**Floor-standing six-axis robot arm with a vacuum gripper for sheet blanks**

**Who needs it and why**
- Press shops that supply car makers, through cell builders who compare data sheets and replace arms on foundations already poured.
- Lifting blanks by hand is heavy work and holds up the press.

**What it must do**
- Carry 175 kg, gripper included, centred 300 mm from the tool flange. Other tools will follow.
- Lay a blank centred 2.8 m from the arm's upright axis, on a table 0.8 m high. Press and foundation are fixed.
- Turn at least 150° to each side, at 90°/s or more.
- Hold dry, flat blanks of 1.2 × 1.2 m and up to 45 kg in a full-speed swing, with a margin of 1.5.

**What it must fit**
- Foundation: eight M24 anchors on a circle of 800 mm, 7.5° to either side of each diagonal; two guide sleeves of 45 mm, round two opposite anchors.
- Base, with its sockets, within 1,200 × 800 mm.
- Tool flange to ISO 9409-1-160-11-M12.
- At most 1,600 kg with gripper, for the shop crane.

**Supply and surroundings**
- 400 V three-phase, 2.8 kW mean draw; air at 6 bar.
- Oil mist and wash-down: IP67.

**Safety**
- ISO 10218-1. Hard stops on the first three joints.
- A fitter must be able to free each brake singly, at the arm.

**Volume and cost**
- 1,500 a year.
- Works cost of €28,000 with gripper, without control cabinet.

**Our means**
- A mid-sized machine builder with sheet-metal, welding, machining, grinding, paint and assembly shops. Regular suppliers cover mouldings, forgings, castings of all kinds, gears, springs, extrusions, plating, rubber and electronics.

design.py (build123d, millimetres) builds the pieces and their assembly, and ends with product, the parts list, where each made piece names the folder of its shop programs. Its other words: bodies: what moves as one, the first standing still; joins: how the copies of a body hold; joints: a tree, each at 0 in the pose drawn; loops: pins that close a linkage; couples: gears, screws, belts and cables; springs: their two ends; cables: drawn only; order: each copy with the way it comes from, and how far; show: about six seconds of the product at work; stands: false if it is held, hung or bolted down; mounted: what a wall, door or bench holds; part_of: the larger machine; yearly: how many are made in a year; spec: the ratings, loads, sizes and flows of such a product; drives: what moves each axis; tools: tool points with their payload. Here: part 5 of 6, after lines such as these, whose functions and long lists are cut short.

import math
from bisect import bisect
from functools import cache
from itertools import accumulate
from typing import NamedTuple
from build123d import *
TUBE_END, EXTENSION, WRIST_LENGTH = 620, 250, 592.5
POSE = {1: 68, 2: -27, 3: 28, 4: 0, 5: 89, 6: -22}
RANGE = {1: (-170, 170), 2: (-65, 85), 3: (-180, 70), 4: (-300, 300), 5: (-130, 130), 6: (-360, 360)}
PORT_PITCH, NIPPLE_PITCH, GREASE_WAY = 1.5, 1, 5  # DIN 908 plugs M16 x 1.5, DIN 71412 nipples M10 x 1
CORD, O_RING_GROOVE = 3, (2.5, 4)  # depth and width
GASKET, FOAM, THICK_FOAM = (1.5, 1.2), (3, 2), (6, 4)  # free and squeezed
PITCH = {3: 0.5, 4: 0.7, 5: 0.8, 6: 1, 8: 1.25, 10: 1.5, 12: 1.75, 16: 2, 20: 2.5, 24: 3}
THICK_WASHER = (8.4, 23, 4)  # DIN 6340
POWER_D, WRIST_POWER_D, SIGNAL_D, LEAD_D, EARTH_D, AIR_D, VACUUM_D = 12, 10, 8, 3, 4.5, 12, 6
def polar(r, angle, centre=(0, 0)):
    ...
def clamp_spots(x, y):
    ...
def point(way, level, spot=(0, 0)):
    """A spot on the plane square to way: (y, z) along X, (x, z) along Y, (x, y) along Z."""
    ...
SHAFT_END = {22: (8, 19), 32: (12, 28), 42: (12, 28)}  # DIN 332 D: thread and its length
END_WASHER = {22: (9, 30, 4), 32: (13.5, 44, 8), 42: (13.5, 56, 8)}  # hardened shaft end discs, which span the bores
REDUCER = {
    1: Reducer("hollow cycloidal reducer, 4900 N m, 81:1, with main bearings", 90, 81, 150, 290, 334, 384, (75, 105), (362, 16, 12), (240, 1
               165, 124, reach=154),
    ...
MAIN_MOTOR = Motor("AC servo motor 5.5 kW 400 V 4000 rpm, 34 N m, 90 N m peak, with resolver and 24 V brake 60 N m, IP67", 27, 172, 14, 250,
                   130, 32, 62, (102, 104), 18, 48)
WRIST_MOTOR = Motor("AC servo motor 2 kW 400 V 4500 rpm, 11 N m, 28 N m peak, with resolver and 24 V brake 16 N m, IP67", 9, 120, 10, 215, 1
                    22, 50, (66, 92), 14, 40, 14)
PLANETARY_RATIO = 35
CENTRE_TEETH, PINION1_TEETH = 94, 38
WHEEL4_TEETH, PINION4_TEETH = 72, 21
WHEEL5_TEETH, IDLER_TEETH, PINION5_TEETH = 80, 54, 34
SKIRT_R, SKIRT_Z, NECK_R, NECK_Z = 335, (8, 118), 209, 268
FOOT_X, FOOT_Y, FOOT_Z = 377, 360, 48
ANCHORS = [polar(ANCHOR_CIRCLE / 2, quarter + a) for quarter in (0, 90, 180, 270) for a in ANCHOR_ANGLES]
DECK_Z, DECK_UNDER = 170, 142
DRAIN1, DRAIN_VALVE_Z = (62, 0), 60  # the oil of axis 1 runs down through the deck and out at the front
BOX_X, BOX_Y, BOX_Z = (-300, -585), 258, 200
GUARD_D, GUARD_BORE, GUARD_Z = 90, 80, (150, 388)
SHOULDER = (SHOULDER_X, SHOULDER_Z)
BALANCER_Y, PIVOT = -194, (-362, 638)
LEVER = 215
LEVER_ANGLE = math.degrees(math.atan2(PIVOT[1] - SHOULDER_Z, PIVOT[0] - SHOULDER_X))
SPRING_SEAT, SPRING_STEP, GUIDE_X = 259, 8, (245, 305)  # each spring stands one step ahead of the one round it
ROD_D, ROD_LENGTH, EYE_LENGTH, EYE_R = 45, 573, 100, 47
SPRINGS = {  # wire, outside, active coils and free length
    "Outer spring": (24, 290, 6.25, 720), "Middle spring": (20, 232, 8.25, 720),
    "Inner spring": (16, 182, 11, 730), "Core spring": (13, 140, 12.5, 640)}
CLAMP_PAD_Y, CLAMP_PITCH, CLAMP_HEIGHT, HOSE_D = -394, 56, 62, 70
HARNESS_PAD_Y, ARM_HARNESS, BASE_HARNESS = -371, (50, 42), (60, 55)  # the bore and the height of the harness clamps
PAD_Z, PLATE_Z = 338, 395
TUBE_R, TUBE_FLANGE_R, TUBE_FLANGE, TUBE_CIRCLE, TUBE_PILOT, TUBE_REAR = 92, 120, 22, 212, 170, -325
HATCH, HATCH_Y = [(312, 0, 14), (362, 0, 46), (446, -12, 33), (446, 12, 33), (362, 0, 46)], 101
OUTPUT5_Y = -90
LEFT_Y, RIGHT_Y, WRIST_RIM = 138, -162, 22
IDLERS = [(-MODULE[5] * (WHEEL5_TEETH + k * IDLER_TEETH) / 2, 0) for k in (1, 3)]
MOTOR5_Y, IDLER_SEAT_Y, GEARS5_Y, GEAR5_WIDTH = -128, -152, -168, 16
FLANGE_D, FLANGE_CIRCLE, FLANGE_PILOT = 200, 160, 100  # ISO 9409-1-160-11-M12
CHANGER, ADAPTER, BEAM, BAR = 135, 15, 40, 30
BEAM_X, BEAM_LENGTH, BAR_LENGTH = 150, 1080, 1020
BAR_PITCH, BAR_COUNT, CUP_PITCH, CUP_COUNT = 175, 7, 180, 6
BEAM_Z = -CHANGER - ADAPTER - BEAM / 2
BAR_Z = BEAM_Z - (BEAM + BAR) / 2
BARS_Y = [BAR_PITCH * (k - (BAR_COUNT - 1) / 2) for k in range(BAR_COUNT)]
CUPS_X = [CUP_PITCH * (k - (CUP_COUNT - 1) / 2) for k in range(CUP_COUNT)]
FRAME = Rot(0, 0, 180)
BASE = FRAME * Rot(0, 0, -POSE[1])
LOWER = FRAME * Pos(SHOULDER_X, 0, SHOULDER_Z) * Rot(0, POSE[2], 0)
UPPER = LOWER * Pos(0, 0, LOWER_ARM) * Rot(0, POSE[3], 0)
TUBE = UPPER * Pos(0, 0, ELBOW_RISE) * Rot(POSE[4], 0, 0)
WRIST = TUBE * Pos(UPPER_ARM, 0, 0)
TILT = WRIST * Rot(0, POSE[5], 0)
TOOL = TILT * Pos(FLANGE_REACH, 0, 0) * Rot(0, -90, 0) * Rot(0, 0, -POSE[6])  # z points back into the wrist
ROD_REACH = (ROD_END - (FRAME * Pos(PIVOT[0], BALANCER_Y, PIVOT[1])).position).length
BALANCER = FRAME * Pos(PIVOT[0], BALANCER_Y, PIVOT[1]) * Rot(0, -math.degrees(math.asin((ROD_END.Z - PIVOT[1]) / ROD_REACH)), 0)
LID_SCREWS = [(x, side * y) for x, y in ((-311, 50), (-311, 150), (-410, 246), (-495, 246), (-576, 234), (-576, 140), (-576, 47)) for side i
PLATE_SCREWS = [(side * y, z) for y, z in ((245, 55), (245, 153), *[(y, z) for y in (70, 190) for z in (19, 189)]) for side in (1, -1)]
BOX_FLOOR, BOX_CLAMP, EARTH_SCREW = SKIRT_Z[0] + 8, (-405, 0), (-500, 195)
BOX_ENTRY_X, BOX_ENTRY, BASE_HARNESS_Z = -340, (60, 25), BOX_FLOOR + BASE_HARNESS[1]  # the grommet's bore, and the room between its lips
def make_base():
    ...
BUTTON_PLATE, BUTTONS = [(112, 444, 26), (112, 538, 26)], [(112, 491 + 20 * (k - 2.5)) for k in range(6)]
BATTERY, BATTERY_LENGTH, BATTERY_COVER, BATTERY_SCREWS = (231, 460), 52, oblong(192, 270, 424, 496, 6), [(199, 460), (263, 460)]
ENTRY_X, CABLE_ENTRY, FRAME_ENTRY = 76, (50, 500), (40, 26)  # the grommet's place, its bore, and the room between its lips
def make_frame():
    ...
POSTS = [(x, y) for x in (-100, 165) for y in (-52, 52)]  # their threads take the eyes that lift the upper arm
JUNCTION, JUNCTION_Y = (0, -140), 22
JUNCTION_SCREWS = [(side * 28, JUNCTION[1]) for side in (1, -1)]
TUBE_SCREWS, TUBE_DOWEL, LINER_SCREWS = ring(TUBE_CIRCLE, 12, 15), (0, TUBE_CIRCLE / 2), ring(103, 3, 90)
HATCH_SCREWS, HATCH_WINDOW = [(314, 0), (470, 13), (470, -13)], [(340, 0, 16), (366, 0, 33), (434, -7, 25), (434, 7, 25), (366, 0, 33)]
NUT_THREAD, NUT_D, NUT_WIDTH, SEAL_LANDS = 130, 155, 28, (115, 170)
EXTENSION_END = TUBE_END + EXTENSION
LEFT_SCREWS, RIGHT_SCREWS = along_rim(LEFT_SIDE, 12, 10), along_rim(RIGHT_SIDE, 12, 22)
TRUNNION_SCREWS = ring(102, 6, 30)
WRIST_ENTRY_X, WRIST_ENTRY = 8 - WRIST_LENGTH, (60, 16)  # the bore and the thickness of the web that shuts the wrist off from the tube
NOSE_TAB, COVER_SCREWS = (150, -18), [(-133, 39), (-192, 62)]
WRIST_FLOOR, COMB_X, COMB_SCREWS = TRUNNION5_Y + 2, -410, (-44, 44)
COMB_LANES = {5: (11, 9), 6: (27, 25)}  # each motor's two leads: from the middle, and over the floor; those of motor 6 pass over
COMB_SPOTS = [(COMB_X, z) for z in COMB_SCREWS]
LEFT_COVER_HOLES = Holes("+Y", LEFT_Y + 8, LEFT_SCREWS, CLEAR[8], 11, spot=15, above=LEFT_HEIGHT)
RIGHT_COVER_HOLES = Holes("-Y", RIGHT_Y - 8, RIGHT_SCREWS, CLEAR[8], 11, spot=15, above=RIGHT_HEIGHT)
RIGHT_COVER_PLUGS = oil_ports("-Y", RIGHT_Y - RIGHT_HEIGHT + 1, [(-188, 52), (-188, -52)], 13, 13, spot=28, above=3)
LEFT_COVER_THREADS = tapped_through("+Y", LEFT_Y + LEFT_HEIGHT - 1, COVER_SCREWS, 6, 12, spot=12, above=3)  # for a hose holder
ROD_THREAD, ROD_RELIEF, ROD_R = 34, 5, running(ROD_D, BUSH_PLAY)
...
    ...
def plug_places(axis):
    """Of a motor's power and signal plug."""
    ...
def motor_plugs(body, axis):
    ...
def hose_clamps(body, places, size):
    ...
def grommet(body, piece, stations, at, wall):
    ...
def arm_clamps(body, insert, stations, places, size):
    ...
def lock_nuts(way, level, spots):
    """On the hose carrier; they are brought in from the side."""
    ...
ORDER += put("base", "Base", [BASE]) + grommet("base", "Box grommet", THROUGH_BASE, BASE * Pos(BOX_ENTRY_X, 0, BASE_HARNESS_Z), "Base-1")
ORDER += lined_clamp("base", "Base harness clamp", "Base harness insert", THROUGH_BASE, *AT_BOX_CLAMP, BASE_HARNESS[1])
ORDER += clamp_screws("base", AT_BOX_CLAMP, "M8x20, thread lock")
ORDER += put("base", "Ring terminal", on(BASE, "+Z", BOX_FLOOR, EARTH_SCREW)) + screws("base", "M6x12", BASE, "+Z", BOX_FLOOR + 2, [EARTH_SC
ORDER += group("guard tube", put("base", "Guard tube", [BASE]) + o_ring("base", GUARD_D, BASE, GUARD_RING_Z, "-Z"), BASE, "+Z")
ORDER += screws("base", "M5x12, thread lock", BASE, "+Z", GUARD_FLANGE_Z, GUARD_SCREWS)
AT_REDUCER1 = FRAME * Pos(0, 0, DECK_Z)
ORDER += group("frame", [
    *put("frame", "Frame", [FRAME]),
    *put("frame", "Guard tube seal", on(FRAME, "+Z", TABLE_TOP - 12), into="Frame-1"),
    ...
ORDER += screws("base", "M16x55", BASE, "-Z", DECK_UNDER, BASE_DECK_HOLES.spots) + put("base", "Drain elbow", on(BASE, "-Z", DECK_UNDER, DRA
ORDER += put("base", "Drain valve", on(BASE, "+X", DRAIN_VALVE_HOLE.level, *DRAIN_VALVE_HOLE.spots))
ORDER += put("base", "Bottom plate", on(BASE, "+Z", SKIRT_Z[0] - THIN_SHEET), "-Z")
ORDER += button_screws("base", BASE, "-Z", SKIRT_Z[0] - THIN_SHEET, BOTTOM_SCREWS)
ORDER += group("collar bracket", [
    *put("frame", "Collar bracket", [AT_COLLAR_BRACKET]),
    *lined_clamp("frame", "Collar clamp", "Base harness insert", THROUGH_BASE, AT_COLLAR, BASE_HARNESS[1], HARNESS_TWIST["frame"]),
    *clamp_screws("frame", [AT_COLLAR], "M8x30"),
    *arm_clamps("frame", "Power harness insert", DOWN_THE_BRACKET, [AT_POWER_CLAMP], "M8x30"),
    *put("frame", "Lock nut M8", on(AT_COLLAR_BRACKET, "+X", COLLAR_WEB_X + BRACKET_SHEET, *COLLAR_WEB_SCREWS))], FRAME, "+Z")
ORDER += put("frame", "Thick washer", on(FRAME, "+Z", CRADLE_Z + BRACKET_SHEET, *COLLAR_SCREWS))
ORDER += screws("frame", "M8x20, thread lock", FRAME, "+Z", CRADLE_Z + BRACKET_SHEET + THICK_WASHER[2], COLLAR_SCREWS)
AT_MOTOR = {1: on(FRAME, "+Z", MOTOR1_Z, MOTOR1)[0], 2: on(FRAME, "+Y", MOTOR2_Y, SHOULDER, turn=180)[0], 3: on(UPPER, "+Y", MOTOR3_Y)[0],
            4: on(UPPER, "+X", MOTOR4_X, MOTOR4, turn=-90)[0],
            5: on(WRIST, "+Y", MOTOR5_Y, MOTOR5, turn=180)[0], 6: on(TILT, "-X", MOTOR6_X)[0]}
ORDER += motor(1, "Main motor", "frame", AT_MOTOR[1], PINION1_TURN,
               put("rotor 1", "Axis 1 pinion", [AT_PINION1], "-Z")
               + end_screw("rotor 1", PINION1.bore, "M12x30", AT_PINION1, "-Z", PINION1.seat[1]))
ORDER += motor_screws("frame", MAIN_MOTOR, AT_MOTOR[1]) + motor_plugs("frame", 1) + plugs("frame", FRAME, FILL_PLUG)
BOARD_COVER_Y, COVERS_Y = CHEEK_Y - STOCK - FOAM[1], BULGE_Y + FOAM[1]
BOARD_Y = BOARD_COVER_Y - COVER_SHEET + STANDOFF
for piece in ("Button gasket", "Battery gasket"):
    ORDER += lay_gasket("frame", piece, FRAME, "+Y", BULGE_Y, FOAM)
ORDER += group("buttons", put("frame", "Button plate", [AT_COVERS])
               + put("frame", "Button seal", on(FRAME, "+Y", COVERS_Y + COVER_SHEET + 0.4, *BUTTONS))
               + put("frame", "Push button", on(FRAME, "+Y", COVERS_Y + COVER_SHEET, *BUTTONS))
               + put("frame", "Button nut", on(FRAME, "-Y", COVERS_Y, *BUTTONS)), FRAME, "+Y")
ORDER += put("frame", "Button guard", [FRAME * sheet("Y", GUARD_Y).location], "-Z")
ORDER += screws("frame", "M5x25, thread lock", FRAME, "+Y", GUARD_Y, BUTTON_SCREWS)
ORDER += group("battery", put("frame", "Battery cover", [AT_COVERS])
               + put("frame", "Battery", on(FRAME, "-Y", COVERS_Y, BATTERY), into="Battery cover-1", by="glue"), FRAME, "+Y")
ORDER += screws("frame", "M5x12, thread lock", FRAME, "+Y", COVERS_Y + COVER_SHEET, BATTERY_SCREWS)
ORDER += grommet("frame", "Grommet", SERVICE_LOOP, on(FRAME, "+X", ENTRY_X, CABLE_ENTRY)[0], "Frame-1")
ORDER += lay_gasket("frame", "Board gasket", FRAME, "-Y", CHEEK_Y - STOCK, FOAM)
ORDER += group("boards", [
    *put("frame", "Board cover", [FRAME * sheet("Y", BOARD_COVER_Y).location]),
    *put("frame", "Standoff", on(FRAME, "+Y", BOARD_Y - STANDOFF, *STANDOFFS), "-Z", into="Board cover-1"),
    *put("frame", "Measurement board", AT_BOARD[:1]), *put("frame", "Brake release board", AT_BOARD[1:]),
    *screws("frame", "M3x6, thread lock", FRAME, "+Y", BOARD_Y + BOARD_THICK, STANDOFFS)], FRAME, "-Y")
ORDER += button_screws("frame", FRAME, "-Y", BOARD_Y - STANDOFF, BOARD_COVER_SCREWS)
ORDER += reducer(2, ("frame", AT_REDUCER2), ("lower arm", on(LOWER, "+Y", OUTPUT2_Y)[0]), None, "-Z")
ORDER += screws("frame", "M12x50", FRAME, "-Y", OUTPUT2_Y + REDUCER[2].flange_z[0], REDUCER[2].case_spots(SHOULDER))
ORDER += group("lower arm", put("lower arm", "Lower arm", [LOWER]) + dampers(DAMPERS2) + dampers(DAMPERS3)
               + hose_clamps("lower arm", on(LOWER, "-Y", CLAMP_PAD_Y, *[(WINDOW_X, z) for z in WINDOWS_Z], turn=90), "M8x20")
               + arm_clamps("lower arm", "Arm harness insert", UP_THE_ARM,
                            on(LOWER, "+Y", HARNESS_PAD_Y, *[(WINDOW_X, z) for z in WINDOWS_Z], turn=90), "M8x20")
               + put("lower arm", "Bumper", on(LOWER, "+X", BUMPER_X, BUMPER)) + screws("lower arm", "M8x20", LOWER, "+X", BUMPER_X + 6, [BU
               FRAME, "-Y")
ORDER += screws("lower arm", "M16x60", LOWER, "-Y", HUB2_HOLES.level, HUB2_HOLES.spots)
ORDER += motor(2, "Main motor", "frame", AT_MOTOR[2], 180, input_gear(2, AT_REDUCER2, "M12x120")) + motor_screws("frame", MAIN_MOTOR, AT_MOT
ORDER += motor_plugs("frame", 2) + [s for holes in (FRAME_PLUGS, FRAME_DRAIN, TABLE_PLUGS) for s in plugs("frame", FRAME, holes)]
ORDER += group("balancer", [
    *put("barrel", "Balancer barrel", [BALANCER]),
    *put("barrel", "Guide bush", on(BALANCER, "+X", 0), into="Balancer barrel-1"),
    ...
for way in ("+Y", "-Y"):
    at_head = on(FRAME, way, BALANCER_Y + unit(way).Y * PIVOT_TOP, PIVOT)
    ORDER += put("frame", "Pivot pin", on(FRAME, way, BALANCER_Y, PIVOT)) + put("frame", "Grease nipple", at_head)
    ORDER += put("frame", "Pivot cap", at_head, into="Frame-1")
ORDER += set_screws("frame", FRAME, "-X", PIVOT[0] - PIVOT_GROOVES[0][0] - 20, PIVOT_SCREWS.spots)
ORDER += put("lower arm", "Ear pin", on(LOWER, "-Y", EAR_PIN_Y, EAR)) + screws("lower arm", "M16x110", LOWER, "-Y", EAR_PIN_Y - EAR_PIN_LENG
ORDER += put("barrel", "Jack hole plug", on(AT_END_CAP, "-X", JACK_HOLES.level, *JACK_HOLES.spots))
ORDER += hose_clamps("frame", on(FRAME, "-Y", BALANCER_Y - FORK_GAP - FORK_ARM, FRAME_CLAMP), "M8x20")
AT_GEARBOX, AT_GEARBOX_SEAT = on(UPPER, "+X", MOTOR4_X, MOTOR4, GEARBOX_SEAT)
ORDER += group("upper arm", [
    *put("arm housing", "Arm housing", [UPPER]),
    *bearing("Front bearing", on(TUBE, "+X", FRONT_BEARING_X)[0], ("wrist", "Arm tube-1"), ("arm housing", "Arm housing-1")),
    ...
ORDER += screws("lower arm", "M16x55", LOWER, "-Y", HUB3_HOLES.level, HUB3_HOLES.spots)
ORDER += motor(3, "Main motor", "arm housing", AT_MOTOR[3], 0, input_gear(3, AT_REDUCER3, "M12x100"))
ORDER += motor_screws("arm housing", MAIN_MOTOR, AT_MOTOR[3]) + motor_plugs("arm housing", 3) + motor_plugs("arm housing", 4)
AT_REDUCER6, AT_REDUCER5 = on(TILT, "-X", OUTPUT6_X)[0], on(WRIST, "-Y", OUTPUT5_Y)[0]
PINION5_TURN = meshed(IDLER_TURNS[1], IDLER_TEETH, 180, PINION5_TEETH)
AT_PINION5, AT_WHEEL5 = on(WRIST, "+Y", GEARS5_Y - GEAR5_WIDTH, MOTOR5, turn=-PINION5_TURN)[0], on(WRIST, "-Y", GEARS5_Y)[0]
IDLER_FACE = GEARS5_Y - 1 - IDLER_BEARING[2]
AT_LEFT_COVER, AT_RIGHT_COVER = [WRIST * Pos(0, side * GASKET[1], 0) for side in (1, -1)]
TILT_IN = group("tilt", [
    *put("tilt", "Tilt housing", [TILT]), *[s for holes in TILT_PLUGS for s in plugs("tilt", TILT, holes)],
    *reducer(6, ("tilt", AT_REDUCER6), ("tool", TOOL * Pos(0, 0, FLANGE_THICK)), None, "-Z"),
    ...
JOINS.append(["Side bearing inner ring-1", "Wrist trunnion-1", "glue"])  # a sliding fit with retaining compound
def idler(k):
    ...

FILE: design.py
WRIST_IN = group("wrist", [
    *put("wrist", "Wrist housing", [WRIST]), *TILT_IN,
    *reducer(5, ("wrist", AT_REDUCER5), ("tilt", on(TILT, "-Y", OUTPUT5_Y)[0]), ("wheel 5", AT_REDUCER5), "+Z"),
    *screws("wrist", "M8x30, thread lock", WRIST, "-Y", OUTPUT5_Y - REDUCER[5].flange_z[1], REDUCER[5].case_spots()),
    *screws("tilt", "M12x80 12.9, thread lock", TILT, "-Y", OUTPUT5_Y - REDUCER[5].case_end, REDUCER[5].output_spots()),
    *put("wrist", "Wrist trunnion", on(WRIST, "+Y", 0)),
    *screws("wrist", "M8x25, thread lock", WRIST, "+Y", TRUNNION_HOLES.level, TRUNNION_SCREWS),
    *motor(5, "Wrist motor", "wrist", AT_MOTOR[5], 180 - PINION5_TURN,
           put("rotor 5", "Axis 5 pinion", [AT_PINION5], "-Z") + end_screw("rotor 5", PINION5.bore, "M8x25", AT_PINION5, "-Z", 0)),
    *motor_screws("wrist", WRIST_MOTOR, AT_MOTOR[5]),
    *put("wheel 5", "Axis 5 wheel", [AT_WHEEL5]), *end_screw("wheel 5", WHEEL5.bore, "M8x20", AT_WHEEL5, "+Z", GEAR5_WIDTH), *idler(0), *idler(1),
    *lay_gasket("wrist", "Gear cover gasket", WRIST, "-Y", RIGHT_Y, GASKET), *put("wrist", "Wrist gear cover", [AT_RIGHT_COVER], "-Y"),
    *screws("wrist", "M8x25", AT_RIGHT_COVER, "-Y", RIGHT_COVER_HOLES.level, RIGHT_SCREWS), *plugs("wrist", AT_RIGHT_COVER, RIGHT_COVER_PLUGS),
    *put("tool", "Tool flange", [TOOL], "-Z"), *screws("tool", "M10x20 12.9, thread lock", TOOL, "-Z", FLANGE_SCREWS.level, FLANGE_SCREWS.spots),
    *grommet("wrist", "Wrist grommet", INTO_THE_TUBE, on(WRIST, "+X", WRIST_ENTRY_X)[0], "Wrist housing-1")], WRIST, "+X")


def flange_screws(x):
    """They are brought in from the side."""
    return [s for y, z in TUBE_SCREWS for s in detour("wrist", "Screw M12x40", on(TUBE, "-X", x - TUBE_FLANGE, (y, z))[0], (0, 0, 42), (y, -z, 0))]


ORDER += dowels("wrist", TUBE, "+X", TUBE_END, [TUBE_DOWEL], "Arm tube-1") + put("wrist", "Arm extension", [TUBE], "+X") + flange_screws(TUBE_END)
ORDER += dowels("wrist", TUBE, "+X", EXTENSION_END, [TUBE_DOWEL], "Arm extension-1") + WRIST_IN + flange_screws(EXTENSION_END)
# The wrist's leads are pulled through the tube and sealed in its grommet as it hangs in the hoist, then plugged, clamped and covered.
ORDER += motor_plugs("wrist", 5) + motor_plugs("tilt", 6) + put("wrist", "Comb clamp", on(WRIST, "+Y", WRIST_FLOOR, (COMB_X, 0)))
ORDER += screws("wrist", "M5x16, thread lock", WRIST, "+Y", WRIST_FLOOR + 8, COMB_SPOTS)
ORDER += lay_gasket("wrist", "Cable cover gasket", WRIST, "+Y", LEFT_Y, GASKET) + put("wrist", "Wrist cable cover", [AT_LEFT_COVER], "+Y")
ORDER += screws("wrist", "M8x25", AT_LEFT_COVER, "+Y", LEFT_COVER_HOLES.level, LEFT_SCREWS)
ORDER += button_screws("wrist", AT_LEFT_COVER, "+Y", LEFT_COVER_THREADS.level, COVER_SCREWS)
for way, side in (("+Y", 1), ("-Y", -1)):
    ORDER += lay_gasket("wrist", "Hatch gasket", TUBE, way, side * HATCH_Y, FOAM)
    ORDER += put("wrist", "Tube hatch", on(TUBE, way, side * (HATCH_Y + FOAM[1])))
    ORDER += button_screws("wrist", TUBE, way, side * (HATCH_Y + FOAM[1] + COVER_SHEET), HATCH_SCREWS, 16)

# ---------------------------------------------------------------- hose carrier and junction box on the arm housing
PLATE_TOP = PLATE_Z + THICK_SHEET
ORDER += put("arm housing", "Hose plate post", on(UPPER, "+Z", PAD_Z, *POSTS))
ORDER += group("hose plate", [
    *put("arm housing", "Hose plate", on(UPPER, "+Z", PLATE_Z)),
    *arm_clamps("arm housing", "Arm harness insert", UP_THE_ARM, on(UPPER, "-Z", PLATE_Z, HARNESS_CLAMP, turn=90), "M8x30"),
    *arm_clamps("arm housing", "Tool line insert", TOOL_LINES, on(UPPER, "-Z", PLATE_Z, *LINE_CLAMPS, turn=90), "M8x30"),
    *put("arm housing", "Lock nut M8", on(UPPER, "+Z", PLATE_TOP, *HARNESS_SCREWS)),
    *put("arm housing", "Hose bracket", on(UPPER, "+Z", PLATE_TOP)),
    *screws("arm housing", "M8x25", UPPER, "-Z", PLATE_Z, BRACKET_SCREWS),
    *lock_nuts("+Z", PLATE_TOP + BRACKET_SHEET, BRACKET_SCREWS),
    *hose_clamps("arm housing", on(UPPER, "+Z", PLATE_TOP + HOSE_BRACKET_RISE, *[(x, HOSE_Y) for x in HOSE_CLAMPS_X]), "M8x30"),
    *put("arm housing", "Hose return", on(UPPER, "+Z", PLATE_TOP, RETURN_CLAMP)),
    *screws("arm housing", "M8x30", UPPER, "+Z", PLATE_TOP + 10, RETURN_SCREWS),
    *lock_nuts("-Z", PLATE_TOP + HOSE_BRACKET_RISE - BRACKET_SHEET, SHELF_SCREWS),
    *put("arm housing", "Lock nut M8", on(UPPER, "-Z", PLATE_Z, *RETURN_SCREWS))], UPPER, "+Z")
ORDER += screws("arm housing", "M12x90, thread lock", UPPER, "+Z", PLATE_TOP, POSTS)
ORDER += put("arm housing", "Junction box", on(UPPER, "+Y", JUNCTION_Y, JUNCTION)) + screws("arm housing", "M6x16", UPPER, "+Y", JUNCTION_Y + 6,
                                                                                            JUNCTION_SCREWS)
ORDER += [{"put": fit("arm housing", "Cable strap", [UPPER * Pos(*STRAP)]), "in_place": "tied"}]

# ---------------------------------------------------------------- connector box and anchors
ORDER += lay_gasket("base", "Connector gasket", BASE, "-X", BOX_X[1], THICK_FOAM)
ORDER += group("connector plate", [
    *put("base", "Connector plate", on(BASE, "+X", PLATE_X)), *put("base", "Socket seal", on(BASE, "-X", PLATE_X - 0.75, *SOCKETS)),
    *put("base", "Socket", on(BASE, "-X", PLATE_X, *SOCKETS)), *put("base", "Socket nut", on(BASE, "+X", PLATE_X + COVER_SHEET, *SOCKETS)),
    *put("base", "Power socket", on(BASE, "-X", PLATE_X, *POWER_SOCKETS)), *screws("base", "M4x16", BASE, "-X", PLATE_X - 5, POWER_SCREWS),
    *put("base", "Lock nut M4", on(BASE, "+X", PLATE_X + COVER_SHEET, *POWER_SCREWS))], BASE, "-X")
ORDER += button_screws("base", BASE, "-X", PLATE_X, PLATE_SCREWS, 16)
ORDER += lay_gasket("base", "Lid gasket", BASE, "+Z", BOX_Z, FOAM, (0, 0, 10), (-AWAY, 0, 0))
ORDER += detour("base", "Box lid", on(BASE, "+Z", BOX_Z + FOAM[1])[0], (0, 0, 10), (-AWAY, 0, 0))
ORDER += button_screws("base", BASE, "+Z", BOX_Z + FOAM[1] + COVER_SHEET, LID_SCREWS, 16, 100)
for piece, z in (("Anchor washer", FOOT_Z), ("Anchor screw", FOOT_Z + 4)):
    ORDER += [s for x, y in ANCHORS for s in detour("base", piece, BASE * Pos(x, y, z), (0, 0, 165), (4 * x, 4 * y, 0))]

# ---------------------------------------------------------------- suction frame
BEAM_TOP, BAR_BOTTOM, BEAM_LIP = BEAM_Z + BEAM / 2, BAR_Z - BAR / 2, 4.3

MANIFOLD_SPOTS, UPRIGHT_SPOTS = [(-BEAM_X, y) for y in MANIFOLD_SCREWS], [(-BEAM_X, UPRIGHT_Y + y) for _, y in UPRIGHT_SCREWS]
CROSSINGS = [(x, y) for y in BARS_Y for x in (-BEAM_X, BEAM_X)]
AT_UPRIGHT = TOOL * Pos(-BEAM_X, UPRIGHT_Y, BEAM_TOP)


def cup_bar(k):
    holders = on(TOOL, "+Z", BAR_BOTTOM, *[(x, BARS_Y[k]) for x in CUPS_X])
    steps = put("tool", "Cup bar", on(TOOL, "+X", 0, (BARS_Y[k], BAR_Z))) + put("tool", "Cup holder", holders, "+X", into=f"Cup bar-{k + 1}",
                                                                                by="clamp")
    steps += put("tool", "Plunger", [at * Pos(0, -CUP_OFFSET, 0) for at in holders]) + put("tool", "Suction cup",
                                                                                           [at * Pos(0, -CUP_OFFSET, -38) for at in holders], "-Z")
    JOINS.extend([f"Suction cup-{n}", f"Plunger-{n}", "press"] for n in range(k * CUP_COUNT + 1, (k + 1) * CUP_COUNT + 1))
    return group(f"cup bar {k + 1}", steps, TOOL, "-Z")


AT_HOSE_ARM = TOOL * Rot(0, 0, HOSE_ARM_ANGLE)
ORDER += group("tool changer", [
    *put("tool", "Tool changer", [TOOL]), *put("tool", "Hose arm", on(AT_HOSE_ARM, "+Z", -THICK_SHEET)),
    *screws("tool", "M8x25, thread lock", AT_HOSE_ARM, "+Z", 0, HOSE_ARM_SCREWS),
    *hose_clamps("tool", on(AT_HOSE_ARM, "-Z", -THICK_SHEET, (HOSE_END_X, 0)), "M8x30"),
    *put("tool", "Lock nut M8", on(AT_HOSE_ARM, "+Z", 0, *clamp_spots(HOSE_END_X, 0)))], TOOL, "-Z", 300)
ORDER += screws("tool", "M12x40", TOOL, "-Z", -20, TOOL_HOLES[1::2], 300)
ORDER += group("suction frame", [
    *put("tool", "Adapter plate", on(TOOL, "+Z", BEAM_TOP)), *dowels("tool", TOOL, "+Z", -CHANGER, CHANGER_DOWELS[:1], "Adapter plate-1"),
    *dowels("tool", TOOL, "+Z", -CHANGER, CHANGER_DOWELS[1:], "Adapter plate-1", "Diamond dowel"),
    *put("tool", "Beam", on(TOOL, "+Y", 0, (-BEAM_X, BEAM_Z), (BEAM_X, BEAM_Z)), "+Y"),
    *put("tool", "Slot nut", on(TOOL, "+Z", BEAM_TOP - BEAM_LIP, *ADAPTER_SCREWS, *MANIFOLD_SPOTS, *UPRIGHT_SPOTS)
         + on(TOOL, "-Z", BEAM_TOP - BEAM + BEAM_LIP, *CROSSINGS), "+Y"),
    *screws("tool", "M8x25", TOOL, "+Z", -CHANGER, ADAPTER_SCREWS),
    *[s for k in range(BAR_COUNT) for s in cup_bar(k)],
    *put("tool", "Thick washer", on(TOOL, "-Z", BAR_BOTTOM, *CROSSINGS)),
    *screws("tool", "M8x45", TOOL, "-Z", BAR_BOTTOM - THICK_WASHER[2], CROSSINGS),
    *put("tool", "Manifold", on(TOOL, "+Z", BEAM_TOP, (-BEAM_X, 0))), *screws("tool", "M8x20", TOOL, "+Z", BEAM_TOP + 10, MANIFOLD_SPOTS),
    *put("tool", "Upright", [AT_UPRIGHT]), *screws("tool", "M8x16", TOOL, "+Z", BEAM_TOP + BRACKET_SHEET, UPRIGHT_SPOTS),
    *put("tool", "Regulator", on(AT_UPRIGHT, "+Y", 0, (0, UPRIGHT_HOLES[0][1] + 30), turn=180)),
    *screws("tool", "M6x16", AT_UPRIGHT, "-Y", -BRACKET_SHEET, UPRIGHT_HOLES)], TOOL, "-Z", 300)
ORDER += screws("tool", "M12x35", TOOL, "-Z", BEAM_TOP, CHANGER_SCREWS, 300)

# ================================================================ pieces, joints and drives
WHITE, BLACK, STEEL, ALUMINIUM = "white paint", "black paint", "blackened steel", "aluminium"


def made(material, finish, *names, **more):
    return {name: {"folder": name.lower().replace(" ", "_"), "material": material, "finish": finish, **more} for name in names}


def bought(name, material, finish, grams, **more):
    return {"bought": name, "material": material, "finish": finish, "grams": round(grams), **more}


def threads(d, start, end, spots=((0, 0),), male=False, pitch=None, way="Z"):
    return [{"male": male, "d": d, "pitch": pitch or PITCH[d], "from": xyz(point(way, start, s)), "to": xyz(point(way, end, s))} for s in spots]


def shaft_thread(d, level, inward=1):
    m, length = SHAFT_END[d]
    return threads(m, level, level + inward * length)


def reducer_pieces(axis):
    r = REDUCER[axis]
    shares = {"case": 0.26, "carrier": 0.478, "disc": 0.075, "crank": 0.014, "main bearing": 0.022, "seal": 0.002, "input gear": 0.024}
    parts = {f"Reducer {axis} {part}": bought(r.name, "rubber FKM" if part == "seal" else "steel",
                                              "black rubber" if part == "seal" else WHITE if part == "case" else "steel", 1000 * r.kg * share)
             for part, share in shares.items()}
    if axis != 5:
        parts[f"Reducer {axis} carrier"]["threads"] = threads(r.output_screws[2], 0, output_thread(r), r.output_spots())
    else:
        parts["Reducer 5 input gear"]["threads"] = shaft_thread(WHEEL5.bore, r.reach, -1)
    if axis == 1:
        parts["Reducer 1 input gear"]["threads"] = threads(6, r.reach, r.reach - 19, CENTRE_GEAR_HOLES.spots)
    return parts


def motor_pieces(name):
    shares = {"housing": ("aluminium", WHITE, 0.22), "stator": ("steel", "copper", 0.28), "rotor": ("steel", "steel", 0.28),
              "bearing": ("steel", "steel", 0.008), "brake": ("steel", STEEL, 0.17),
              "resolver": ("steel", "steel", 0.01), "cover": ("aluminium", WHITE, 0.024)}
    m = MOTORS[name]
    parts = {f"{name} {part}": bought(m.name, material, finish, 1000 * m.kg * share) for part, (material, finish, share) in shares.items()}
    parts[name + " rotor"]["threads"] = shaft_thread(m.shaft, -m.shaft_length)
    if m is WRIST_MOTOR:
        parts[name + " sockets"] = bought(m.name, "zinc", "zinc steel", 40, threads=threads(14, WRIST_SOCKET_HEIGHT, 1, WRIST_SOCKETS, pitch=1))
    else:
        parts[name + " cover"]["threads"] = threads(MOTOR_PLUG[0], m.side / 2 + 11, m.side / 2, motor_sockets(m), True, 1, "X")
    return parts


def bearing_pieces(name, kind, grams):
    return {f"{name} {part} ring": bought(kind, "bearing steel 100Cr6", "steel", grams * share) for part, share in (("inner", 0.35), ("outer", 0.65))}


GEARBOX = f"planetary gearbox, 400 N m, 1000 N m peak, {PLANETARY_RATIO}:1, with splined shaft and eccentric spigot"
BUTTON, SOCKET = "push button 12 mm, 24 V 3 A, IP67, with nut", "panel socket M32, keyed, IP67, with nut"
PLUNGER = "cup holder for slot 8 with sprung plunger and tee"
PIECES = {
    **made("ductile iron", WHITE, "Base", "Frame", "Lower arm", "Arm housing", "Arm extension", "Wrist housing", "Tilt housing", "Balancer barrel",
           "Balancer cap"),
    **made("ductile iron", WHITE, "Arm tube"),
    **made("ductile iron", WHITE, "Rod eye", threads=threads(24, -EYE_LENGTH, 40 - EYE_LENGTH, way="X")),
    **made("aluminium A356", WHITE, "Gear cover", "Wrist cable cover", "Wrist gear cover", "Motor cap"),
    **made("case-hardening steel 16MnCr5", "steel", "Centre gear", "Axis 1 pinion", "Axis 4 wheel", "Axis 4 pinion", "Axis 5 wheel", "Axis 5 idler",
           "Axis 5 pinion"),
    **made("alloy steel 42CrMo4", STEEL, "Pivot pin", "Ear pin", "Tool flange"),
    **made("alloy steel 42CrMo4", "zinc steel", "Stop pin"),
    **made("steel C45", "chrome", "Piston rod", threads=threads(24, ROD_LENGTH + ROD_THREAD, ROD_LENGTH + ROD_RELIEF, male=True)),
    **made("steel C45", STEEL, "Piston", "Eye spacer", "Wrist trunnion", "Idler axle", "Hose plate post"),
    **made("phosphor bronze", "bronze", "Pivot bush", "Guide bush"),
    **made("rubber NBR", "black rubber", "Cable cover gasket", "Gear cover gasket", "Arm gasket", "Cap gasket", "Balancer gasket"),
    **made("foam", "black rubber", "Board gasket", "Button gasket", "Battery gasket", "Lid gasket", "Connector gasket", "Hatch gasket"),
    **made("steel C45", "zinc steel", "Guard tube"),
    **made("acetal (POM)", "black plastic", "Tube liner"),
    **made("spring steel", BLACK, *SPRINGS),
    **made("steel DC01", WHITE, "Bottom plate", "Board cover", "Battery cover"),
    **made("steel DC01", BLACK, "Box lid", "Connector plate", "Button plate"),
    **made("steel DC01", "dark grey paint", "Tube hatch"),
    **made("mild steel S235", BLACK, "Hose bracket", "Collar bracket"),
    **made("structural steel S355", "zinc steel", "Upright"),
    **made("aluminium 6061-T6", ALUMINIUM, "Adapter plate"),
    **made("aluminium 6061-T6", BLACK, "Button guard", "Hose plate", "Hose arm"),
    **made("aluminium 6063-T6", ALUMINIUM, "Cup bar", "Beam"),
    **made("FR4", "green plastic", "Measurement board", "Brake release board"),
    **{name: piece for axis in REDUCER for name, piece in reducer_pieces(axis).items()},
    **{name: piece for kind in MOTORS for name, piece in motor_pieces(kind).items()},
    "Gearbox case": bought(GEARBOX, "steel", WHITE, 6500, threads=threads(8, 0, -20, GEARBOX_THREADS)),
    "Gearbox output": bought(GEARBOX, "steel", "steel", 2600, threads=shaft_thread(PINION4.bore, GEARBOX_SHAFT_END)),
    "Gearbox sun gear": bought(GEARBOX, "steel", "steel", 170),
    **bearing_pieces("Front bearing", "taper roller bearing 32930", 3900), **bearing_pieces("Rear bearing", "taper roller bearing 32926", 2400),
    **bearing_pieces("Eye bearing", "sealed spherical roller bearing BS2-2207-2RS, 35x72x28", 520),
    **bearing_pieces("Side bearing", "ball bearing 6014-2RS", 610),
    "Idler bearing inner ring": {"bought": "BEARING 6204"}, "Idler bearing outer ring": {"bought": "BEARING 6204"},
    "Guard tube seal": bought("lip seal DIN 3760 AS 90x110x12 FKM, with dust lip", "rubber FKM", "black rubber", 60),
    "Front seal": bought("lip seal DIN 3760 170x210x15 FKM", "rubber FKM", "black rubber", 220),
    "Rear seal": bought("lip seal DIN 3760 115x140x12 FKM", "rubber FKM", "black rubber", 90),
    "Lock nut": bought("lock nut KMFE 26 L, M130x2, with locking screw", "steel", "steel", 1040, threads=threads(NUT_THREAD, 0, NUT_WIDTH, pitch=2)),
    "Wheel key": bought("parallel key DIN 6885 A 20x12x44", "steel C45", "steel", 75),
    "Damper": bought("polyurethane buffer 42 x 44 on a steel sleeve", "TPU", "black rubber", 120),
    **{name: bought("screw plug DIN 908 M16x1.5 with sealing ring", "steel", "zinc steel", 25,
                    threads=threads(16, 0, -10, male=True, pitch=PORT_PITCH))
       for name in ("Oil plug", "Jack hole plug", "Drain plug")},
    "Membrane vent": bought("screw-in membrane vent M16x1.5 with sealing ring, IP67", "stainless steel 304", "steel", 22,
                            threads=threads(16, 0, -10, male=True, pitch=PORT_PITCH)),
    "Drain elbow": bought("adjustable elbow M16x1.5 with O-ring, hose tail 10 and ear clip", "steel", "zinc steel", 60,
                          threads=threads(16, 0, -10, male=True, pitch=PORT_PITCH)),
    "Drain valve": bought("self-closing drain coupling M16x1.5 with cap, hose tail 10 and ear clip", "brass", "brass", 70,
                          threads=threads(16, 0, -14, male=True, pitch=PORT_PITCH)),
    "Taper plug": bought("taper plug DIN 906 M10x1, coated with sealant", "steel", "zinc steel", 4,
                         threads=threads(10, 0, -8, male=True, pitch=NIPPLE_PITCH)),
    "Grease nipple": bought("grease nipple DIN 71412 A M10x1", "steel", "zinc steel", 7, threads=threads(10, 0, -5.5, male=True, pitch=NIPPLE_PITCH)),
    "Wiper": bought("rod wiper 45x55x7", "rubber NBR", "black rubber", 12),
    "Circlip": bought("circlip DIN 472 72x2.5", "spring steel", STEEL, 18, flexible=True),
    "Pivot cap": bought("push-in cap 68", "TPE", "white plastic", 25),
    "Bumper": bought("rubber buffer 54 x 60 x 18 with steel sleeve", "rubber NBR", "black rubber", 80),
    "Anchor screw": bought("anchor screw M24 8.8", "steel", "zinc steel", 340, hosted=True,  # it ends at the floor
                           threads=threads(24, 8 - FOOT_Z, -4 - FOOT_Z, male=True)),
    "Anchor washer": {"bought": "ISO7089 M24"},
    "Grommet": bought("split cable entry 40 for seven cables, IP67", "rubber EPDM", "black rubber", 36),
    "Box grommet": bought("split cable entry 60 for eleven cables, IP67", "rubber EPDM", "black rubber", 72),
    "Wrist grommet": bought("split cable entry 60 for four cables, IP67", "rubber EPDM", "black rubber", 70),
    **{name + " insert": bought(f"slit clamp insert {bore} for cables {cables}", "rubber NBR", "black rubber", grams)
       for name, bore, cables, grams in (("Base harness", 60, "6 x 12, 2 x 10, 3 x 8", 74), ("Arm harness", 50, "2 x 12, 2 x 10, 4 x 8", 56),
                                         ("Wrist harness", 50, "2 x 10, 2 x 8", 68), ("Tool line", 50, "2 x 12, 2 x 8", 66),
                                         ("Power harness", 50, "2 x 12, 2 x 10", 64))},
    "Thick washer": bought("hardened washer DIN 6340 8.4", "steel", STEEL, 11),
    "End washer 22": bought("shaft end disc 9 x 30 x 4, hardened to 50 HRC", "steel", STEEL, 20),
    "End washer 32": bought("shaft end disc 13.5 x 44 x 8, hardened to 50 HRC", "steel", STEEL, 87),
    "End washer 42": bought("shaft end disc 13.5 x 56 x 8, hardened to 50 HRC", "steel", STEEL, 146),
    "Ring terminal": bought("ring terminal M6 for 6 mm2, with serrated washer", "copper", "zinc steel", 3),
    "Dowel": {"bought": "ISO2338 8x20"},
    "Diamond dowel": bought("relieved (diamond) locating pin 8, shank 6 n6, hardened", "steel", "steel", 4),
    **{f"Lock nut M{m}": {"bought": f"ISO10511 M{m}"} for m in (4, 8)},
    **{name: {"bought": f"ORING {name.split()[1]}x{CORD}", "material": "rubber FKM", "finish": "black rubber"}
       for name in PLACES if name.startswith("O-ring")},
    "Set screw, thread lock": {"bought": "ISO4026 M10x20"},
    "Standoff": {"bought": "STANDOFF M3x12"},
    **{f"Button screw M6x{length}, thread lock": {"bought": f"ISO7380 M6x{length}"} for length in (12, 16)},
    **{name: {"bought": "ISO4762 " + name.split()[1].rstrip(",")} for name in PLACES if name.startswith("Screw M")},
    "Push button": bought(BUTTON, "stainless steel 304", "steel", 9, threads=threads(12, 0, -8, male=True, pitch=0.75)),
    "Button seal": {"bought": "ORING 12x1", "material": "rubber NBR", "finish": "black rubber"},
    "Button nut": bought(BUTTON, "stainless steel 304", "steel", 1, threads=threads(12, 0, 3, pitch=0.75)),
    "Battery": bought("lithium battery pack 7.2 V 8.5 Ah with protection and keyed socket", "PVC", "blue plastic", 115),
    "Socket": bought(SOCKET, "zinc", "zinc steel", 140, threads=threads(SOCKET_THREAD, 0, -22, male=True, pitch=1.5)),
    "Socket nut": bought(SOCKET, "zinc", "zinc steel", 25, threads=threads(SOCKET_THREAD, 0, 6, pitch=1.5)),
    "Socket seal": {"bought": "ORING 32x2", "material": "rubber NBR", "finish": "black rubber"},
    "Power socket": bought("bulkhead socket size 24 B, 690 V 70 A, with earth contact and flange gasket, IP67", "aluminium", "grey paint", 520),
    "Motor plug": bought("keyed servo plug M23, 630 V 30 A, IP67", "zinc", "zinc steel", 70,
                         threads=threads(MOTOR_PLUG[0], -MOTOR_PLUG[2], 0, pitch=1)),
    **{f"{length} angled plug": bought(f"keyed angled servo plug, {length.lower()} sleeve, 630 V 14 A, IP67", "zinc", "zinc steel", grams,
                                       threads=threads(14, -5.5, 0, male=True, pitch=1)) for length, grams in (("Short", 50), ("Long", 70))},
    "Junction box": bought("junction box for tool air and signals, IP67", "aluminium", WHITE, 700),
    "Hose clamp": bought("hinged clamp for corrugated hose 70", "PA6", "black plastic", 210),
    "Hose return": bought("guide with return spring and collar for corrugated hose 70, stroke 500, 150 N", "PA6", "black plastic", 1500),
    "Cable strap": bought("hook and loop strap 25 x 200", "fabric", "black rubber", 5),
    "Collar clamp": bought("hinged cable clamp 60", "PA6", "black plastic", 130),
    "Comb clamp": bought("comb clamp for four cables, with rubber lining", "PA6", "black plastic", 40),
    "Base harness clamp": bought("hinged cable clamp 60", "PA6", "black plastic", 130),
    "Arm harness clamp": bought("hinged cable clamp 50", "PA6", "black plastic", 90),
    "Tool changer": bought("tool changer for ISO 9409-1-160, 300 kg, with air and signal module, IP67", "aluminium", BLACK, 11600,
                           threads=threads(12, -CHANGER, 26 - CHANGER, CHANGER_SCREWS) + threads(8, -THICK_SHEET, -THICK_SHEET - 20, MODULE_THREADS)),
    "Slot nut": bought("slot nut 8, M8", "steel", "zinc steel", 11, threads=threads(8, 2, -6)),
    "Cup holder": bought(PLUNGER, "aluminium", ALUMINIUM, 55, threads=threads(12, 0, -HOLDER, [(0, -CUP_OFFSET)], pitch=1)),
    "Plunger": bought(PLUNGER, "steel", STEEL, 45, threads=threads(12, 0, -22, male=True, pitch=1)),
    "Suction cup": bought("bellows suction cup 30", "rubber NBR", "black rubber", 8),
    "Manifold": bought(f"vacuum ejector manifold, {BAR_COUNT} stations, 0.85 bar, 24 V, with valves and vacuum switches, IP67", "aluminium",
                       "dark grey paint",
                       3400),
    "Regulator": bought("filter regulator G1/4, 10 bar", "aluminium", ALUMINIUM, 450, threads=threads(6, 0, 14, [(0, -30), (0, 30)])),
}


def hinge(name, fixed, moves, at, way, axis=None):
    joint = {"name": name, "type": "hinge", "on": fixed, "moves": moves, "at": xyz(at.position), "axis": heading(at, way)}
    return {**joint, "range": [end - POSE[axis] for end in RANGE[axis]]} if axis else joint


JOINTS = [
    hinge("axis 1", "base", "frame", AT_REDUCER1, "+Z", 1),
    hinge("axis 2", "frame", "lower arm", LOWER, "+Y", 2),
    hinge("axis 3", "lower arm", "arm housing", UPPER, "+Y", 3),
    hinge("axis 4", "arm housing", "wrist", TUBE, "+X", 4),
    hinge("axis 5", "wrist", "tilt", WRIST, "+Y", 5),
    hinge("axis 6", "tilt", "tool", TOOL, "-Z", 6),
    hinge("barrel", "frame", "barrel", BALANCER, "+Y"),
    {"name": "piston", "type": "slide", "on": "barrel", "moves": "piston", "at": xyz((BALANCER * Pos(GUIDE_X[1], 0, 0)).position),
     "axis": heading(BALANCER, "+X"),
     "range": [round(math.dist(PIVOT, polar(LEVER, LEVER_ANGLE - lean, SHOULDER)) - ROD_REACH, 2) for lean in (0, RANGE[2][1])]},
    hinge("centre gear", "frame", "centre gear", AT_REDUCER1, "+Z"),
    hinge("pinion 4", "arm housing", "pinion 4", AT_GEARBOX, "+Z"),
    hinge("wheel 5", "wrist", "wheel 5", AT_REDUCER5, "-Z"),
    *[hinge(f"idler {k + 1}", "wrist", f"idler {k + 1}", at, "+Z") for k, at in enumerate(on(WRIST, "+Y", IDLER_FACE, *IDLERS))],
    *[hinge(f"rotor {axis}", body, f"rotor {axis}", AT_MOTOR[axis], "+Z")
      for axis, body in enumerate(("frame", "frame", "arm housing", "arm housing", "wrist", "tilt"), 1)],
]


def geared(follows, drive, ratio, follower, driver, **more):
    return {"follows": follows, "drive": drive, "ratio": ratio, "between": [follower, driver], **more}


COUPLES = [
    *[geared(follows, f"axis {axis}", way * REDUCER[axis].ratio, f"Reducer {axis} input gear-1", f"Reducer {axis} crank-1", unit=True)
      for axis, follows, way in ((1, "centre gear", -1), (2, "rotor 2", 1), (3, "rotor 3", -1), (5, "wheel 5", 1), (6, "rotor 6", -1))],
    geared("rotor 1", "centre gear", -CENTRE_TEETH / PINION1_TEETH, "Axis 1 pinion-1", "Centre gear-1"),
    geared("pinion 4", "axis 4", -WHEEL4_TEETH / PINION4_TEETH, "Axis 4 pinion-1", "Axis 4 wheel-1"),
    geared("rotor 4", "pinion 4", PLANETARY_RATIO, "Gearbox sun gear-1", "Gearbox output-1", unit=True),
    geared("idler 1", "wheel 5", -WHEEL5_TEETH / IDLER_TEETH, "Axis 5 idler-1", "Axis 5 wheel-1"),
    geared("idler 2", "idler 1", -1, "Axis 5 idler-2", "Axis 5 idler-1"),
    geared("rotor 5", "idler 2", -IDLER_TEETH / PINION5_TEETH, "Axis 5 pinion-1", "Axis 5 idler-2"),
]
DRIVES = [{"joint": f"axis {axis}", "by": [f"{name} stator-{copy}", f"{name} rotor-{copy}"], "rated": rated, "peak": peak, "speed": speed,
           "brake": True} for axis, name, copy, rated, peak, speed in (
    (1, "Main motor", 1, 4900, 11000, 100), (2, "Main motor", 2, 7000, 17500, 90), (3, "Main motor", 3, 4900, 12000, 90),
    (4, "Arm motor", 1, 1180, 2900, 170), (5, "Wrist motor", 2, 1180, 2900, 120), (6, "Wrist motor", 1, 590, 1500, 190))]

# ================================================================ cables and hoses
DRAIN_D, PLUG_HEIGHT, PLUG_HEIGHTS = 14, 6, {5: 37, 6: 84}  # the angled plugs rise to their lanes in the comb
# The leads of motor 6 lie free in one long wave from the comb to their plugs. Its 500 take up all of axis 5 on bends of R 35 or more.
WRIST_WAVE, WAVE_GAP = [(-210, -66, 0), (-140, 2, 90), (-70, 75, 0)], 6  # x, z and heading; each lead's offset


def backward(stations):
    return [(body, place, -ahead if ahead else None) for body, place, ahead in stations[::-1]]


def cable(d, stations, finish="black rubber"):
    return {"d": d, "finish": finish, "through": [[body, xyz(place), xyz(ahead)] for (body, place, _), ahead in zip(stations, headings(stations))]}


def to_plug(axis, k):
    """The last stretch to a motor's power (0) or signal (1) plug."""
    body = ("frame", "frame", "arm housing", "arm housing", "wrist", "tilt")[axis - 1]
    return run(body, (20, 0, PLUG_HEIGHTS[axis], "-X") if axis > 4 else (0, 0, MOTOR_PLUG[3] - MOTOR_PLUG[2], "-Z"), at=plug_places(axis)[k])


# The upper hose has 0.5 m of slack, and the return spring gives 0.5 m more: enough for 220 degrees of axis 6 either way, or 180 of axis 4.
# The controller keeps to that while this tool is on.
HOSE_Z, RETURN_Z, HOSE_END_Z = PLATE_TOP + HOSE_BRACKET_RISE + CLAMP_HEIGHT, PLATE_TOP + CLAMP_HEIGHT, -THICK_SHEET - CLAMP_HEIGHT
UPPER_HOSE = (run("arm housing", (HOSE_CLAMPS_X[1] + 22, HOSE_Y, HOSE_Z, "-X"), (HOSE_CLAMPS_X[0] - 20, HOSE_Y, HOSE_Z, "-X"), (-20, 135, 505),
                  (-280, 140, RETURN_Z, "-X"), (-405, 15, RETURN_Z, "-Y"),
                  *[(RETURN_CLAMP[0] + x, RETURN_CLAMP[1], RETURN_Z, "+X") for x in (-40 - RETURN_SPRING, 20)], (640, -140, 420), (850, -230, 280))
              + run("wrist", (-380, -350, 0), (-140, -520, -50), (70, -560, -170))
              + run("tool", *[(HOSE_END_X + x, 0, HOSE_END_Z, "-X") for x in (70, -20)], at=AT_HOSE_ARM))


def through_base(k, mouth):
    """From a socket's back up through the guard tube and the collar clamp, in the lane k."""
    r, angle, _ = BASE_LANES[k]
    way = [station for body, twist in HARNESS_TWIST.items() for station in lane(THROUGH_BASE, r, angle + twist) if station[0] == body]
    return run("base", (PLATE_X + 20, *mouth, "+X")) + way


def arc_to(station, end):
    """The stations of one arc that goes on from a station to the place end."""
    body, place, ahead = station
    arc = Edge.make_tangent_arc(place, ahead, end)
    return [(body, arc @ t, arc % t) for t in (0.2, 0.4, 0.6, 0.8, 1)]


def over_the_collar(k, down):
    """The cable in the lane k turns in half a circle over the collar clamp, and goes on along the stations down."""
    r, angle, _ = BASE_LANES[k]
    top, end = lane(THROUGH_BASE, r, angle + HARNESS_TWIST["frame"])[-1], down[0][1]
    return arc_to(top, (end.X, end.Y, top[1].Z)) + down

def board_plug(board, spot, way="+Y"):
    (x, z), (u, v) = BOARDS[board], spot
    return run("frame", (x + u, BOARD_Y + BOARD_THICK + PLUG_HEIGHT, z - v, way))


def from_boards(k):
    """From a plug on the measurement board round the service loop, and out through the grommet in the frame."""
    return board_plug(0, RESOLVER_PLUGS[k]) + backward(lane(SERVICE_LOOP, *BOARD_LANES[k][:2]))


def brake_lead(k):
    """The two or three cores of a signal cable that go on to the brake release board."""
    start, end = board_plug(1, [*BRAKE_PLUGS, BRAKE_INLET][k]), board_plug(0, RESOLVER_PLUGS[k], "-Y")
    return start + [("frame", (start[0][1] + end[0][1]) / 2 + Vector(heading(FRAME, "+Y")) * 22, None)] + end


def button_lead(k):
    """With slack, so that the board cover comes off with it plugged."""
    x, z = BUTTONS[k]
    slack = [(x + 24, 150, z), (235, 128 - 4 * k, z + 12), (250 - 4 * k, 85, z + 12), (150 + 12 * k, 55, (z + BOARDS[1][1]) / 2)]
    return run("frame", (x, COVERS_Y + COVER_SHEET - 22, z, "-Y"), *slack) + board_plug(1, BUTTON_PLUGS[k], "-Y")


def battery_lead():
    """With slack, so that the battery comes out on its cover and is unplugged in the open."""
    x, z = BATTERY
    return (run("frame", (x, COVERS_Y - BATTERY_LENGTH - 8, z, "-Y"), (x + 10, 118, 428), (200, 90, 416), (140, 75, 425), (122, 66, 480),
                (132, 56, 548), (180, 45, 585))
            + board_plug(0, BATTERY_PLUG, "-Y"))


def in_wrist(axis, k):
    """Up through the window, and through the comb. The leads of motor 6 go on in their wave."""
    side = 2 * k - 1
    z, y = side * COMB_LANES[axis][0], WRIST_FLOOR + COMB_LANES[axis][1]
    way = [(-454, y - 36, z, "+Y"), *[(COMB_X + x, y, z, "+X") for x in (-8, 8)]]
    wave = [(*polar(side * WAVE_GAP, turn + 90, spot), *polar(1, turn)) for *spot, turn in WRIST_WAVE if axis == 6]
    return run("wrist", *way, *[(u, y, v, (du, 0, dv)) for u, v, du, dv in wave])


def to_motor(axis, k):
    """From the middle of the frame to a motor: its power (k = 0) or its signal cable."""
    if axis < 3:
        if not k:
            return over_the_collar(axis - 1, run("frame", *FRAME_POWER_WAYS[axis])) + to_plug(axis, k)
        to_first = run("frame", (24, 52, 535), (12, 62, 590), (-3, 90, 630))
        to_second = run("frame", (-16, 44, 515), (-44, 90, 570), (-25, 200, 630), (80, 326, 765))
        return (to_first if axis == 1 else lane(to_second, 7, 180)[1:]) + to_plug(axis, k)
    arm = lane(UP_THE_ARM, *ARM_LANES[2 * (axis - 3) + k][:2])
    if k:
        turned_off, passed = run("frame", *PAST_THE_TWIST[axis])
        arm = arc_to(from_boards(axis - 1)[-1], turned_off[1]) + [passed] + arm[1:]
    else:
        arm = over_the_collar(axis - 1, lane(DOWN_THE_BRACKET, *POWER_LANES[axis - 3][:2])) + arm
    if axis < 5:
        way = ([(262, 185, 300), (282, 222, 150), (225, 221, 25)] if axis == 3
               else [(250, 180, 320), (280, 255, 200), (295, 240, 80), (262, 200, 8), (195, 186, 12)])
        return arm + lane(run("arm housing", *way), 7, 180 * k) + to_plug(axis, k)
    return arm + lane(INTO_THE_TUBE, *WRIST_LANES[2 * (axis - 5) + k][:2]) + in_wrist(axis, k) + to_plug(axis, k)


def tool_line(k):
    """Tool signals, air, tool power or bus: over the balancer, up the lower hose and round the elbow to the junction box."""
    slot, socket, inlet = [(6, 2, (0, 60)), (7, 3, (0, 90)), (9, 1, (18, 75)), (10, 4, (-18, 75))][k]
    return through_base(slot, SOCKETS[socket]) + lane(TOOL_LINES, *TOOL_LANES[k][:2]) + run("arm housing", (*inlet, JUNCTION[1] - 64, "+Z"))


def tool_lead(k):
    """From the junction box into the upper hose."""
    way = run("arm housing", (215, 100, -190), (315, 108, -110), (STRAP[0] + STRAP_SPAN, *STRAP[1:], "+Z"), (410, 150, 170), (515, 150, 310),
              (570, 115, 450), (545, HOSE_Y, HOSE_Z - 12), (HOSE_CLAMPS_X[1] + 22, HOSE_Y, HOSE_Z, "-X"))
    return run("arm housing", (45, 65 + 30 * k, JUNCTION[1] - 40, "+X")) + lane(way, 7, 180 * k)


def vacuum_tubes(k):
    """From an ejector to its bar, and on from cup to cup."""
    y, z, x = BARS_Y[k] - CUP_OFFSET, BAR_BOTTOM + 15, -BEAM_X - 32 - 7 * k
    port = MANIFOLD_Y[0] + (MANIFOLD_Y[1] - MANIFOLD_Y[0]) * (k + 0.5) / BAR_COUNT
    feed = run("tool", (-BEAM_X - 24, port, BEAM_TOP + 100, "-X"), (x - 22, port, BEAM_TOP + 65), (x - 14, (port + y) / 2, BEAM_TOP + 20),
               (CUPS_X[1], y, z + 7, "-Z"))
    return [feed] + [run("tool", (a + 18, y, z, "+X"), ((a + b) / 2, y - 14, z - 22), (b - 6.5, y, z, "+X")) for a, b in zip(CUPS_X, CUPS_X[1:])]


# Supplies, all from the cabinet through the base's sockets:
# - 400 V three-phase from six drives, one cable and plug to each motor. Motors 1 to 3 (1.4 N m/A): 24 A, 65 A peak, 4 x 4 mm2, upper power socket.
#   Motors 4 to 6 (1.3 and 1.1 N m/A): 12 A at most, 25 A peak, 4 x 4 mm2 and in the wrist 4 x 2.5 mm2, lower power socket.
#   The cabinet fuses every supply, and its two-channel stop circuit cuts the drives and the brakes.
# - Protective earth: from both power sockets to a screw of its own in the base, and as the fourth core to every motor and its link.
# - 24 V 6 A brake supply and 24 V 0.3 A logic supply with the serial line: socket 1, one cable to the two boards in the frame.
#   With the cabinet off, a loose 24 V battery, which isn't drawn, plugs in there instead and feeds the brake release.
# - One signal cable from the boards to each motor: resolver and winding sensor on the measurement board, brake (24 V 1 A) on the
#   brake release board, which also takes the six push buttons. With the cabinet off, the 7.2 V battery pulses the resolvers and keeps
#   the turn counts.
# - 24 V 2 A for the tool, the valve signals, air at 6 bar and the field bus: sockets 2 to 5, junction box, upper hose, tool changer,
#   regulator, ejectors.
CABLES = [
    *[cable(POWER_D if axis < 5 else WRIST_POWER_D,
            through_base(axis - 1, (POWER_SOCKETS[axis > 3][0] + 30 * ((axis - 1) % 3 - 1), POWER_SOCKETS[axis > 3][1])) + to_motor(axis, 0))
      for axis in POSE],
    *[cable(SIGNAL_D, from_boards(axis - 1) + to_motor(axis, 1)) for axis in POSE],
    cable(SIGNAL_D, through_base(8, SOCKETS[0]) + over_the_collar(8, DOWN_TO_THE_BOARDS) + backward(from_boards(6))),
    *[cable(EARTH_D, run("base", (PLATE_X + 20, y + 51, z - 10, "+X"), (-535, 185, z / 2), (EARTH_SCREW[0] - 7, EARTH_SCREW[1], BOX_FLOOR + 4)),
            "green plastic")
      for y, z in POWER_SOCKETS],
    cable(DRAIN_D, run("base", (DRAIN1[0] + 32, 0, DECK_UNDER - 18, "+X"), (SKIRT_R - 37, 0, DRAIN_VALVE_Z, "+X"))),
    *[cable(LEAD_D, brake_lead(k)) for k in range(7)], *[cable(LEAD_D, button_lead(k)) for k in range(6)],
    cable(LEAD_D, battery_lead()),
    *[cable(AIR_D if k < 2 else SIGNAL_D, tool_line(k)) for k in range(4)],
    *[cable(AIR_D - 2, tool_lead(k), finish) for k, finish in enumerate(("black rubber", "light grey plastic"))],
    cable(HOSE_D, LOWER_HOSE), cable(HOSE_D, UPPER_HOSE),
    *[cable(AIR_D - 2, run("tool", (HOSE_END_X - 10, y, HOSE_END_Z + 20, "-X"), (MODULE_X + 15, y, z, "-X"), at=AT_HOSE_ARM))
      for y, z in MODULE_PORTS],
    cable(AIR_D, run("tool", (0, FLANGE_D / 2, -90, "+Y"), (12, 200, -40), (10, 280, 80), (-40, 400, 160),
                     (-122, UPRIGHT_Y + 40, BEAM_TOP + 265, "-X")), "white plastic"),
    cable(AIR_D, run("tool", (-178, UPRIGHT_Y + 40, BEAM_TOP + 265, "-X"), (-225, 500, 40), (-190, 500, -80), (-110, 450, -80),
                     (-100, MANIFOLD_Y[1], BEAM_TOP + 100, "-Y")), "white plastic"),
    cable(SIGNAL_D, run("tool", (*polar(FLANGE_D / 2, 110), -100, (*polar(1, 110), 0)), (-90, MANIFOLD_Y[0], BEAM_TOP + 100, "+Y"))),
    *[cable(VACUUM_D, tube) for k in range(BAR_COUNT) for tube in vacuum_tubes(k)],
]

if __name__ == "__main__":
    assembly = Compound(children=[
        *[at * make_base() for at in PLACES["Base"]],  # Base
        *[at * make_grommet(*BOX_ENTRY, BASE_LANES) for at in PLACES["Box grommet"]],  # Box grommet
        *[at * make_clamp_insert(BASE_HARNESS[0], BASE_LANES) for at in PLACES["Base harness insert"]],  # Base harness insert
        *[at * make_harness_clamp(*BASE_HARNESS) for at in PLACES["Base harness clamp"]],  # Base harness clamp
        *[at * make_ring(6.4, 16, 2) for at in PLACES["Ring terminal"]],  # Ring terminal
        *[at * make_guard_tube() for at in PLACES["Guard tube"]],  # Guard tube
        *[at * make_o_ring(ring_bore(GUARD_D)) for at in PLACES["O-ring 85"]],  # O-ring 85
        *[at * make_frame() for at in PLACES["Frame"]],  # Frame
        *[at * make_lip_seal(GUARD_D, 110, 12) for at in PLACES["Guard tube seal"]],  # Guard tube seal
        *[at * make_centre_gear() for at in PLACES["Centre gear"]],  # Centre gear
        *[at * make_reducer_case(REDUCER[1]) for at in PLACES["Reducer 1 case"]],  # Reducer 1 case
        *[at * make_main_bearing(REDUCER[1]) for at in PLACES["Reducer 1 main bearing"]],  # Reducer 1 main bearing
        *[at * make_reducer_seal(REDUCER[1]) for at in PLACES["Reducer 1 seal"]],  # Reducer 1 seal
        *[at * make_reducer_carrier(REDUCER[1]) for at in PLACES["Reducer 1 carrier"]],  # Reducer 1 carrier
        *[at * make_cycloid_disc(REDUCER[1]) for at in PLACES["Reducer 1 disc"]],  # Reducer 1 disc
        *[at * make_crank(REDUCER[1]) for at in PLACES["Reducer 1 crank"]],  # Reducer 1 crank
        *[at * make_input_gear(REDUCER[1]) for at in PLACES["Reducer 1 input gear"]],  # Reducer 1 input gear
        *[at * make_o_ring(ring_bore(REDUCER[1].case)) for at in PLACES["O-ring 329"]],  # O-ring 329
        *[at * make_o_ring(REDUCER[1].face_ring) for at in PLACES["O-ring 165"]],  # O-ring 165
        *[at * make_stop_pin() for at in PLACES["Stop pin"]],  # Stop pin
        *[at * make_set_screw() for at in PLACES["Set screw, thread lock"]],  # Set screw, thread lock
        *[at * make_drain_elbow() for at in PLACES["Drain elbow"]],  # Drain elbow
        *[at * make_drain_valve() for at in PLACES["Drain valve"]],  # Drain valve
        *[at * make_collar_bracket() for at in PLACES["Collar bracket"]],  # Collar bracket
        *[at * make_harness_clamp(*BASE_HARNESS) for at in PLACES["Collar clamp"]],  # Collar clamp
        *[at * make_clamp_insert(ARM_HARNESS[0], POWER_LANES) for at in PLACES["Power harness insert"]],  # Power harness insert
        *[at * make_axis_1_pinion() for at in PLACES["Axis 1 pinion"]],  # Axis 1 pinion
        *[at * make_ring(*END_WASHER[32]) for at in PLACES["End washer 32"]],  # End washer 32
        *[at * make_motor_housing(MAIN_MOTOR) for at in PLACES["Main motor housing"]],  # Main motor housing
        *[at * make_motor_stator(MAIN_MOTOR) for at in PLACES["Main motor stator"]],  # Main motor stator
        *[at * make_motor_bearing(MAIN_MOTOR) for at in PLACES["Main motor bearing"]],  # Main motor bearing
        *[at * make_motor_brake(MAIN_MOTOR) for at in PLACES["Main motor brake"]],  # Main motor brake
        *[at * make_resolver() for at in PLACES["Main motor resolver"]],  # Main motor resolver
        *[at * make_motor_cover(MAIN_MOTOR) for at in PLACES["Main motor cover"]],  # Main motor cover
        *[at * make_motor_rotor(MAIN_MOTOR) for at in PLACES["Main motor rotor"]],  # Main motor rotor
        *[at * make_o_ring(ring_bore(MAIN_MOTOR.spigot)) for at in PLACES["O-ring 125"]],  # O-ring 125
        *[at * make_motor_plug() for at in PLACES["Motor plug"]],  # Motor plug
        *[at * make_oil_plug() for at in PLACES["Oil plug"]],  # Oil plug
        *[at * make_board_gasket() for at in PLACES["Board gasket"]],  # Board gasket
        *[at * make_board_cover() for at in PLACES["Board cover"]],  # Board cover
        *[at * make_ring(3, STANDOFF_D, STANDOFF) for at in PLACES["Standoff"]],  # Standoff
        *[at * make_board() for at in PLACES["Measurement board"]],  # Measurement board
        *[at * make_board() for at in PLACES["Brake release board"]],  # Brake release board
        *[at * make_grommet(*FRAME_ENTRY, BOARD_LANES) for at in PLACES["Grommet"]],  # Grommet
        *[at * make_button_screw(12) for at in PLACES["Button screw M6x12, thread lock"]],  # Button screw M6x12, thread lock
        *[at * make_button_screw(16) for at in PLACES["Button screw M6x16, thread lock"]],  # Button screw M6x16, thread lock
